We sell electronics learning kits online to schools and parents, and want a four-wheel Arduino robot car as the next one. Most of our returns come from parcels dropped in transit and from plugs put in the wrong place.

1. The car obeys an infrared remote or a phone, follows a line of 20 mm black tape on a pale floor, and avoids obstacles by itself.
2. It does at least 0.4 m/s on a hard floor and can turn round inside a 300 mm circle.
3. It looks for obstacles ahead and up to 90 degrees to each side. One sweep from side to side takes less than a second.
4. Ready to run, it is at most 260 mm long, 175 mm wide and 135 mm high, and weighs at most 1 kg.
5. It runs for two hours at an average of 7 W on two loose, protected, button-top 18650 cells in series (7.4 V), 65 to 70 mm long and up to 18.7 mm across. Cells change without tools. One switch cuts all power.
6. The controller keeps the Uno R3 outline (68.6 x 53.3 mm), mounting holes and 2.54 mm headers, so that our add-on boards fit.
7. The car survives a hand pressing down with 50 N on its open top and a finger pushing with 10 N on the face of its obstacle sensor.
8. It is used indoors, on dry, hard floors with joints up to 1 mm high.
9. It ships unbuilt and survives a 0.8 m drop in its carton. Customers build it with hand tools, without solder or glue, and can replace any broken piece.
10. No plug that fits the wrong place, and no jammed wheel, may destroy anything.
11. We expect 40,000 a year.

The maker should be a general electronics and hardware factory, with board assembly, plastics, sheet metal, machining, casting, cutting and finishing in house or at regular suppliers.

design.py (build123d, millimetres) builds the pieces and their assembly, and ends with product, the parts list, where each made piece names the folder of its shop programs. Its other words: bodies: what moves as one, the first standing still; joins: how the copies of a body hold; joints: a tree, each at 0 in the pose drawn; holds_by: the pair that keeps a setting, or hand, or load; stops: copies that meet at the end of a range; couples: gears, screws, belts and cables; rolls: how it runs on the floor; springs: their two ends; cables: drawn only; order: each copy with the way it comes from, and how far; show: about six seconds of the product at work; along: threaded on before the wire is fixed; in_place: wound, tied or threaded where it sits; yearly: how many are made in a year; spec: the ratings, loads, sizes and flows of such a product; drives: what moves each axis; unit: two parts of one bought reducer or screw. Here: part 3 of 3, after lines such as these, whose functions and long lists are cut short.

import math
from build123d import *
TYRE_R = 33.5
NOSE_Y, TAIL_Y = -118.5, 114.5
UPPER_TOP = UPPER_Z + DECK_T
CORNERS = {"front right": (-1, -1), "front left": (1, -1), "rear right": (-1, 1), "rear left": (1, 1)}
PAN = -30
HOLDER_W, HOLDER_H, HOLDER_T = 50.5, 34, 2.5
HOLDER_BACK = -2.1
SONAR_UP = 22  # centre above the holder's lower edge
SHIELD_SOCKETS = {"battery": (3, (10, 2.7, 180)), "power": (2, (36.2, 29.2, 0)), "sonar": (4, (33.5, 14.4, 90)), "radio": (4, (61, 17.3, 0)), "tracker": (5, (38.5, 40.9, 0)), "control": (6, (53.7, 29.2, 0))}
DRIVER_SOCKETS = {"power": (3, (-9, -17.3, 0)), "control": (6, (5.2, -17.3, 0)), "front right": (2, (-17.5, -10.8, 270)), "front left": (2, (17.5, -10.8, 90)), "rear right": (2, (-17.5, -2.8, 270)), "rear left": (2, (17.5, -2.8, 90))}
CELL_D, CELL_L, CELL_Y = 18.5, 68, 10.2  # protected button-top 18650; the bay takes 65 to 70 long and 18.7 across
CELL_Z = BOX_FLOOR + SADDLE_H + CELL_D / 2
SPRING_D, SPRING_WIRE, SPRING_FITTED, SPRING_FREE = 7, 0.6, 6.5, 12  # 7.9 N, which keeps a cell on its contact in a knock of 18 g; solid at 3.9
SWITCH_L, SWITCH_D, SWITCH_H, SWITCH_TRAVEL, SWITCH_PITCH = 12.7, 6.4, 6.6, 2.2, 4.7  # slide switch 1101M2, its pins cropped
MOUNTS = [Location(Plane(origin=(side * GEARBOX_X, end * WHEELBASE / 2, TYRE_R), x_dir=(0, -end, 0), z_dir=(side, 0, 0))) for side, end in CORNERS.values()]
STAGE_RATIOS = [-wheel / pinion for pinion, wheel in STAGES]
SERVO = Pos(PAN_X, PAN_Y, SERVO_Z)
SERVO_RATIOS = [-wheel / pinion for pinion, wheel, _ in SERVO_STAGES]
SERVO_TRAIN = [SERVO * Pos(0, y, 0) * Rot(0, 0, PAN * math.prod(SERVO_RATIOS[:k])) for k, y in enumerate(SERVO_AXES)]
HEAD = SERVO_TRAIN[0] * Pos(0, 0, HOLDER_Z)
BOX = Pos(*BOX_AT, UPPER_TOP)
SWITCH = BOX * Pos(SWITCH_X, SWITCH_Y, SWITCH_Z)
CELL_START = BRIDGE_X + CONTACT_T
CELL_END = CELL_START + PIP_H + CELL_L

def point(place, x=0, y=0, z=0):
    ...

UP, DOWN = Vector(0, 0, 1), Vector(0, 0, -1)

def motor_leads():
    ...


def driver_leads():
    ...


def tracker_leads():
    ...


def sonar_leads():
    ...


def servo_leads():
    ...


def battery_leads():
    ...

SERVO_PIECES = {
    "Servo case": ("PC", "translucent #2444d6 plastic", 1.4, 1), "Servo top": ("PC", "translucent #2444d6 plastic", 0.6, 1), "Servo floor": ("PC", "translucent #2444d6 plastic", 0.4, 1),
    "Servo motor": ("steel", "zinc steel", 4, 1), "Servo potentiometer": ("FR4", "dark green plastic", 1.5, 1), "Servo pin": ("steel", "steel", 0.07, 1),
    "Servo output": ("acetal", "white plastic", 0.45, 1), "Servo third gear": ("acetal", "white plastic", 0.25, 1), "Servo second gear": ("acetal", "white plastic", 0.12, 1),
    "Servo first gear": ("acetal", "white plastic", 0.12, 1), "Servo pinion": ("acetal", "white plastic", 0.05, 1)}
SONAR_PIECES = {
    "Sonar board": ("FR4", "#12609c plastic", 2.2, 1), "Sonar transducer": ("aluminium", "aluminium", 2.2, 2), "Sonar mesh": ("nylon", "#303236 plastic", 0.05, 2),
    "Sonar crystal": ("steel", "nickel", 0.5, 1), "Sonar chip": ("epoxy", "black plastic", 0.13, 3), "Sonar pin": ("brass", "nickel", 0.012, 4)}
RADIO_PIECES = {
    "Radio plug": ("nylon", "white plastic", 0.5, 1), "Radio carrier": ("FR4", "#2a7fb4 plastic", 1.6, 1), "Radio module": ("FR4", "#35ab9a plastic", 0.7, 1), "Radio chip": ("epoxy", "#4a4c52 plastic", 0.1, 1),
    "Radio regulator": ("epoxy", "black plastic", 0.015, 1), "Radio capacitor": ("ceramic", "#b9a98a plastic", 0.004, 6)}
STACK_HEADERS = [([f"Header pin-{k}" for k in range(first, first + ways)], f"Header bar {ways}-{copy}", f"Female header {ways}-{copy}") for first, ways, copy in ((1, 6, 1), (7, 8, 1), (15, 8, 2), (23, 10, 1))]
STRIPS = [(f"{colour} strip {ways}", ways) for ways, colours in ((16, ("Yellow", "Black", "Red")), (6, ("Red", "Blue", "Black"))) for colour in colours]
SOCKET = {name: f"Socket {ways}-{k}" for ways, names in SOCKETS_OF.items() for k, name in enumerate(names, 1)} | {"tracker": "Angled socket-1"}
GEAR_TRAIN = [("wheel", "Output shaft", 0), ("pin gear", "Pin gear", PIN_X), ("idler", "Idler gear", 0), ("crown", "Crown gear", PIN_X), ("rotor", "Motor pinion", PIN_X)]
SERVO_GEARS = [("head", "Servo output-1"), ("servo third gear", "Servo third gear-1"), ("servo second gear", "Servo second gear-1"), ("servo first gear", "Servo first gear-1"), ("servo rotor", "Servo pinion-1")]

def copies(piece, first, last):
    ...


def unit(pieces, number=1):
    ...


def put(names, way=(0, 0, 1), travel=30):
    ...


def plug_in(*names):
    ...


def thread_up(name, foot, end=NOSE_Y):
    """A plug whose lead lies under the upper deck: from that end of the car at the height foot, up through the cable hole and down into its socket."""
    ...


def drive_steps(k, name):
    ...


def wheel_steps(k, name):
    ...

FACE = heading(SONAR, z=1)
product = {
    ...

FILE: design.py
    "joints": [
        *[{"name": f"{name} {body}", "type": "hinge", "on": "frame", "moves": f"{name} {body}", "at": list(point(mount, x)), "axis": [0, 1, 0] if body == "rotor" else [1, 0, 0]}
          for name, mount in zip(CORNERS, MOUNTS) for body, _, x in GEAR_TRAIN],
        {"name": "head", "type": "hinge", "on": "frame", "moves": "head", "at": list(point(SERVO)), "axis": [0, 0, 1], "range": [-90 - PAN, 90 - PAN]},
        *[{"name": body, "type": "hinge", "on": "frame", "moves": body, "at": list(point(place)), "axis": [0, 0, 1]} for (body, _), place in zip(SERVO_GEARS[1:], SERVO_TRAIN[1:])],
        {"name": "switch", "type": "slide", "on": "frame", "moves": "switch", "at": list(point(SWITCH)), "axis": [0, 1, 0], "range": [0, SWITCH_TRAVEL], "holds_by": ["Switch lever-1", "Power switch-1"]},
    ],
    "stops": [{"joint": "switch", "at": end, "between": ["Switch lever-1", "Power switch-1"]} for end in (0, SWITCH_TRAVEL)],
    "couples": [
        *[{"follows": f"{name} {fast[0]}", "drive": f"{name} {slow[0]}", "ratio": -ratio * side * end if fast[0] == "rotor" else ratio, "between": [f"{fast[1]}-{k}", f"{slow[1]}-{k}"], "unit": True}
          for k, (name, (side, end)) in enumerate(CORNERS.items(), 1) for slow, fast, ratio in zip(GEAR_TRAIN, GEAR_TRAIN[1:], STAGE_RATIOS)],
        *[{"follows": fast[0], "drive": slow[0], "ratio": ratio, "between": [fast[1], slow[1]], "unit": True} for slow, fast, ratio in zip(SERVO_GEARS, SERVO_GEARS[1:], SERVO_RATIOS)],
    ],
    "drives": [
        # The gearmotors' own ratings at 6 V; behind the bridge they stall at about 0.08 N m, and the tyres slip at 0.06
        *[{"joint": f"{name} wheel", "by": [f"Motor can-{k}", f"Motor rotor-{k}"], "rated": 0.04, "peak": 0.15, "speed": 1200} for k, name in enumerate(CORNERS, 1)],
        {"joint": "head", "by": ["Servo case-1", "Servo output-1"], "rated": 0.06, "peak": 0.18, "speed": 500},
    ],
    "rolls": {"along": [0, -1, 0], "wheels": [[f"{name} wheel", f"Tyre-{k}"] for k, name in enumerate(CORNERS, 1)]},
    "springs": [{"copy": f"Contact spring-{k}", "from": ["frame", list(point(BOX, x, y, CELL_Z))], "to": ["frame", list(point(BOX, x + SPRING_FITTED, y, CELL_Z))]}
                for k, (x, y) in enumerate(((CELL_START, -CELL_Y), (CELL_END, CELL_Y)), 1)],
    # Battery rail: two protected cells in series, 7.4 V (8.4 V full), through the slide switch, which cuts all drives, to the shield's battery socket.
    #   A resettable fuse there holds 1.5 A and trips by 3 A. Switch 6 A, plugs 3 A, wires AWG 22. It carries 1 A running, up to 2 A turning on the spot,
    #   and 2.9 A at a start or with all wheels held on full cells; the fuse ends a jam or a long spin before the bridge's sink has heated through.
    # Motor rail: from the fuse through 0.34 ohm on the shield and the two-wire power cable to the driver. Cells, springs, fuse and wires add 0.5 ohm,
    #   a bridge drops 1.4 V and 1.15 ohm, two stalled motors are 2.5 ohm: with 0.4 A for the other rails that gives 1.28 A a bridge.
    # Controller's VIN: from the fuse through a Schottky diode, so that neither the jack nor USB reaches cells, motors or servo.
    # Controller's 5 V rail: its linear regulator, or USB through the selector; 0.17 A (0.55 W of heat) for itself, sonar, tracker, radio and infrared receiver.
    # Servo's 5 V rail: a 2 A step-down converter on the shield; 0.15 A scanning, 0.7 A stalled.
    # Driver's 5 V rail: its own low-dropout regulator, an LF50 on the motor rail, 40 mA, for the L298N's logic.
    # Right motors: bridge A in parallel, 1.5 A of its 2 A when they alone are stalled (enable D5, directions D7 and D8). Left motors: bridge B (enable D6, directions D9 and D11).
    #   The six-wire cable carries these signals; each motor has a two-wire lead. There are no brakes or wheel encoders.
    # Servo: D3, three-wire lead; its potentiometer is inside. Sonar: trigger A5, echo A4, four wires. Tracker: D2, D4, D10, five wires.
    # Radio: D0 and D1, on its own plug, ordered as 5 V, RXD, TXD, ground like the sonar's 5 V, trigger, echo, ground. Infrared receiver: D12, on the shield.
    "cables": [*motor_leads(), *driver_leads(), *tracker_leads(), *sonar_leads(), *servo_leads(), *battery_leads()],
    # The power, control and tracker leads are plugged in below first. Once the decks are joined their free plugs come up through the cable hole,
    #   the widest first, and the servo's lead is wound round them. Screws go in before their spacers and boards, and pilot them.
    "order": [
        {"put": ["Lower deck-1"]},
        *[step for k, name in enumerate(CORNERS, 1) for step in drive_steps(k, name)],
        {"group": "driver", "steps": [
            {"put": ["Driver board-1"]}, *[put(SOCKET[f"driver {name}"]) for name in DRIVER_SOCKETS],
            {"group": "bridge", "steps": [{"put": ["Heat sink-1"]}, put("Bridge chip-1", (0, -1, 0)), put("Sink screw-1", (0, -1, 0))]}, put("@bridge")]},  # with thermal paste
        put(copies("Screw M3x14", 1, 4), DOWN), put(copies("Spacer", 1, 4)), put("@driver"), put(copies("Nut M3", 9, 12)),
        *plug_in(*[f"driver {name}" for name in DRIVER_SOCKETS]),
        {"group": "tracker", "steps": [
            {"put": ["Tracker board-1"]}, put(copies("Line sensor", 1, 3), DOWN), put(["Trimmer-1", "Trimmer knob-1"], DOWN), put("Angled socket-1", DOWN),
            put(copies("Short standoff", 1, 4)), put(copies("Nut M3", 13, 16), DOWN)]},
        put("@tracker", DOWN), put(copies("Screw M3x6", 1, 4), UP, 10), *plug_in("tracker"),
        put(copies("Standoff", 1, 6)), put(copies("Screw M3x10", 1, 6), DOWN, 12),
        {"group": "upper deck", "steps": [
            {"put": ["Upper deck-1"]},
            {"group": "controller", "steps": [
                {"put": ["Controller board-1"]}, *[put(lower) for *_, lower in STACK_HEADERS], put(copies("Screw M3x14", 5, 7)), put(copies("Spacer", 5, 7), DOWN)]},
            put("@controller"), put(copies("Nut M3", 17, 19), DOWN),
            {"group": "shield", "steps": [
                {"put": ["Shield board-1"]}, *[put([*upper, bar], DOWN) for upper, bar, _ in STACK_HEADERS], *[put(f"{name}-1") for name, _ in STRIPS], put("Servo header-1"),
                *[put(SOCKET[f"shield {name}"]) for name in SHIELD_SOCKETS], put("Infrared receiver-1")]},
            put("@shield"), put(unit(RADIO_PIECES)),
            # The box is finished at the factory: its lead's bare ends go in through the slot and are soldered to switch and contacts above the box; these are then laid in and staked
            {"group": "battery box", "steps": [
                {"put": ["Battery box-1"]},
                {"group": "bridge contact", "steps": [{"put": ["Bridge contact-1"]}, put("Contact spring-1", (1, 0, 0))]}, put("@bridge contact"),
                {"group": "minus contact", "steps": [{"put": ["End contact-2"]}, put("Contact spring-2", (-1, 0, 0))]}, put("@minus contact"),
                put("End contact-1"), put(["Power switch-1", "Switch lever-1"]), {"put": ["Lead tie-1"], "in_place": "tied"}]},
            put("@battery box"), put(copies("Box screw", 1, 4)), put(copies("Nut M3", 20, 23), DOWN), put(copies("Cell", 1, 2)),
            {"put": ["Battery lid-1"], "path": [[2.1, 0, 0], [0, 0, 15]]},
            {"group": "head", "steps": [
                {"put": ["Servo plate-1"]}, put(unit(SERVO_PIECES)), put(copies("Servo screw", 1, 2), DOWN), put(copies("Nut M2", 1, 2))]},
            put("@head"), put(copies("Screw M3x10", 21, 23)), put(copies("Nut M3", 24, 26), DOWN), put("Sensor holder-1"), put("Holder screw-1", UP, 40),
            {"group": "sonar", "steps": [{"put": unit(SONAR_PIECES)}, put(SOCKET["sonar"], -FACE)]},
            put("@sonar", FACE), put(copies("Sonar screw", 1, 4), FACE), put(copies("Sonar nut", 1, 4), -FACE, 8)]},
        put("@upper deck", UP, 40), put(copies("Screw M3x10", 7, 12)),
        thread_up("shield control", TYRE_R), thread_up("shield tracker", 1, TAIL_Y), thread_up("shield power", TYRE_R),
        *plug_in("sonar", "shield sonar"), put("Servo plug-1"), *plug_in("shield battery"),
        *[step for k, name in enumerate(CORNERS, 1) for step in wheel_steps(k, name)],
    ],
    "show": [
        {"move": {"head": -PAN}, "seconds": 0.5},
        {"move": {"roll": 220}, "seconds": 1.6},
        {"move": {"head": 90 - PAN}, "seconds": 0.7},
        {"move": {"head": -90 - PAN}, "seconds": 1.2},
        {"move": {"head": 0}, "seconds": 0.5},
        {"move": {"roll": 0}, "seconds": 1.5},
    ],
    "spec": {"size": [155, 233, 116], "grams": 850, "volts": 7.4, "watts": 7, "run_hours": 2,
             "loads": [{"on": "Upper deck-1", "newtons": 50, "way": [0, 0, -1], "at": [0, 35, UPPER_TOP]},
                       {"on": "Sensor holder-1", "newtons": 10, "way": list(-FACE), "at": list(point(HEAD, 0, HOLDER_BACK - HOLDER_T, SONAR_UP))}]},
}
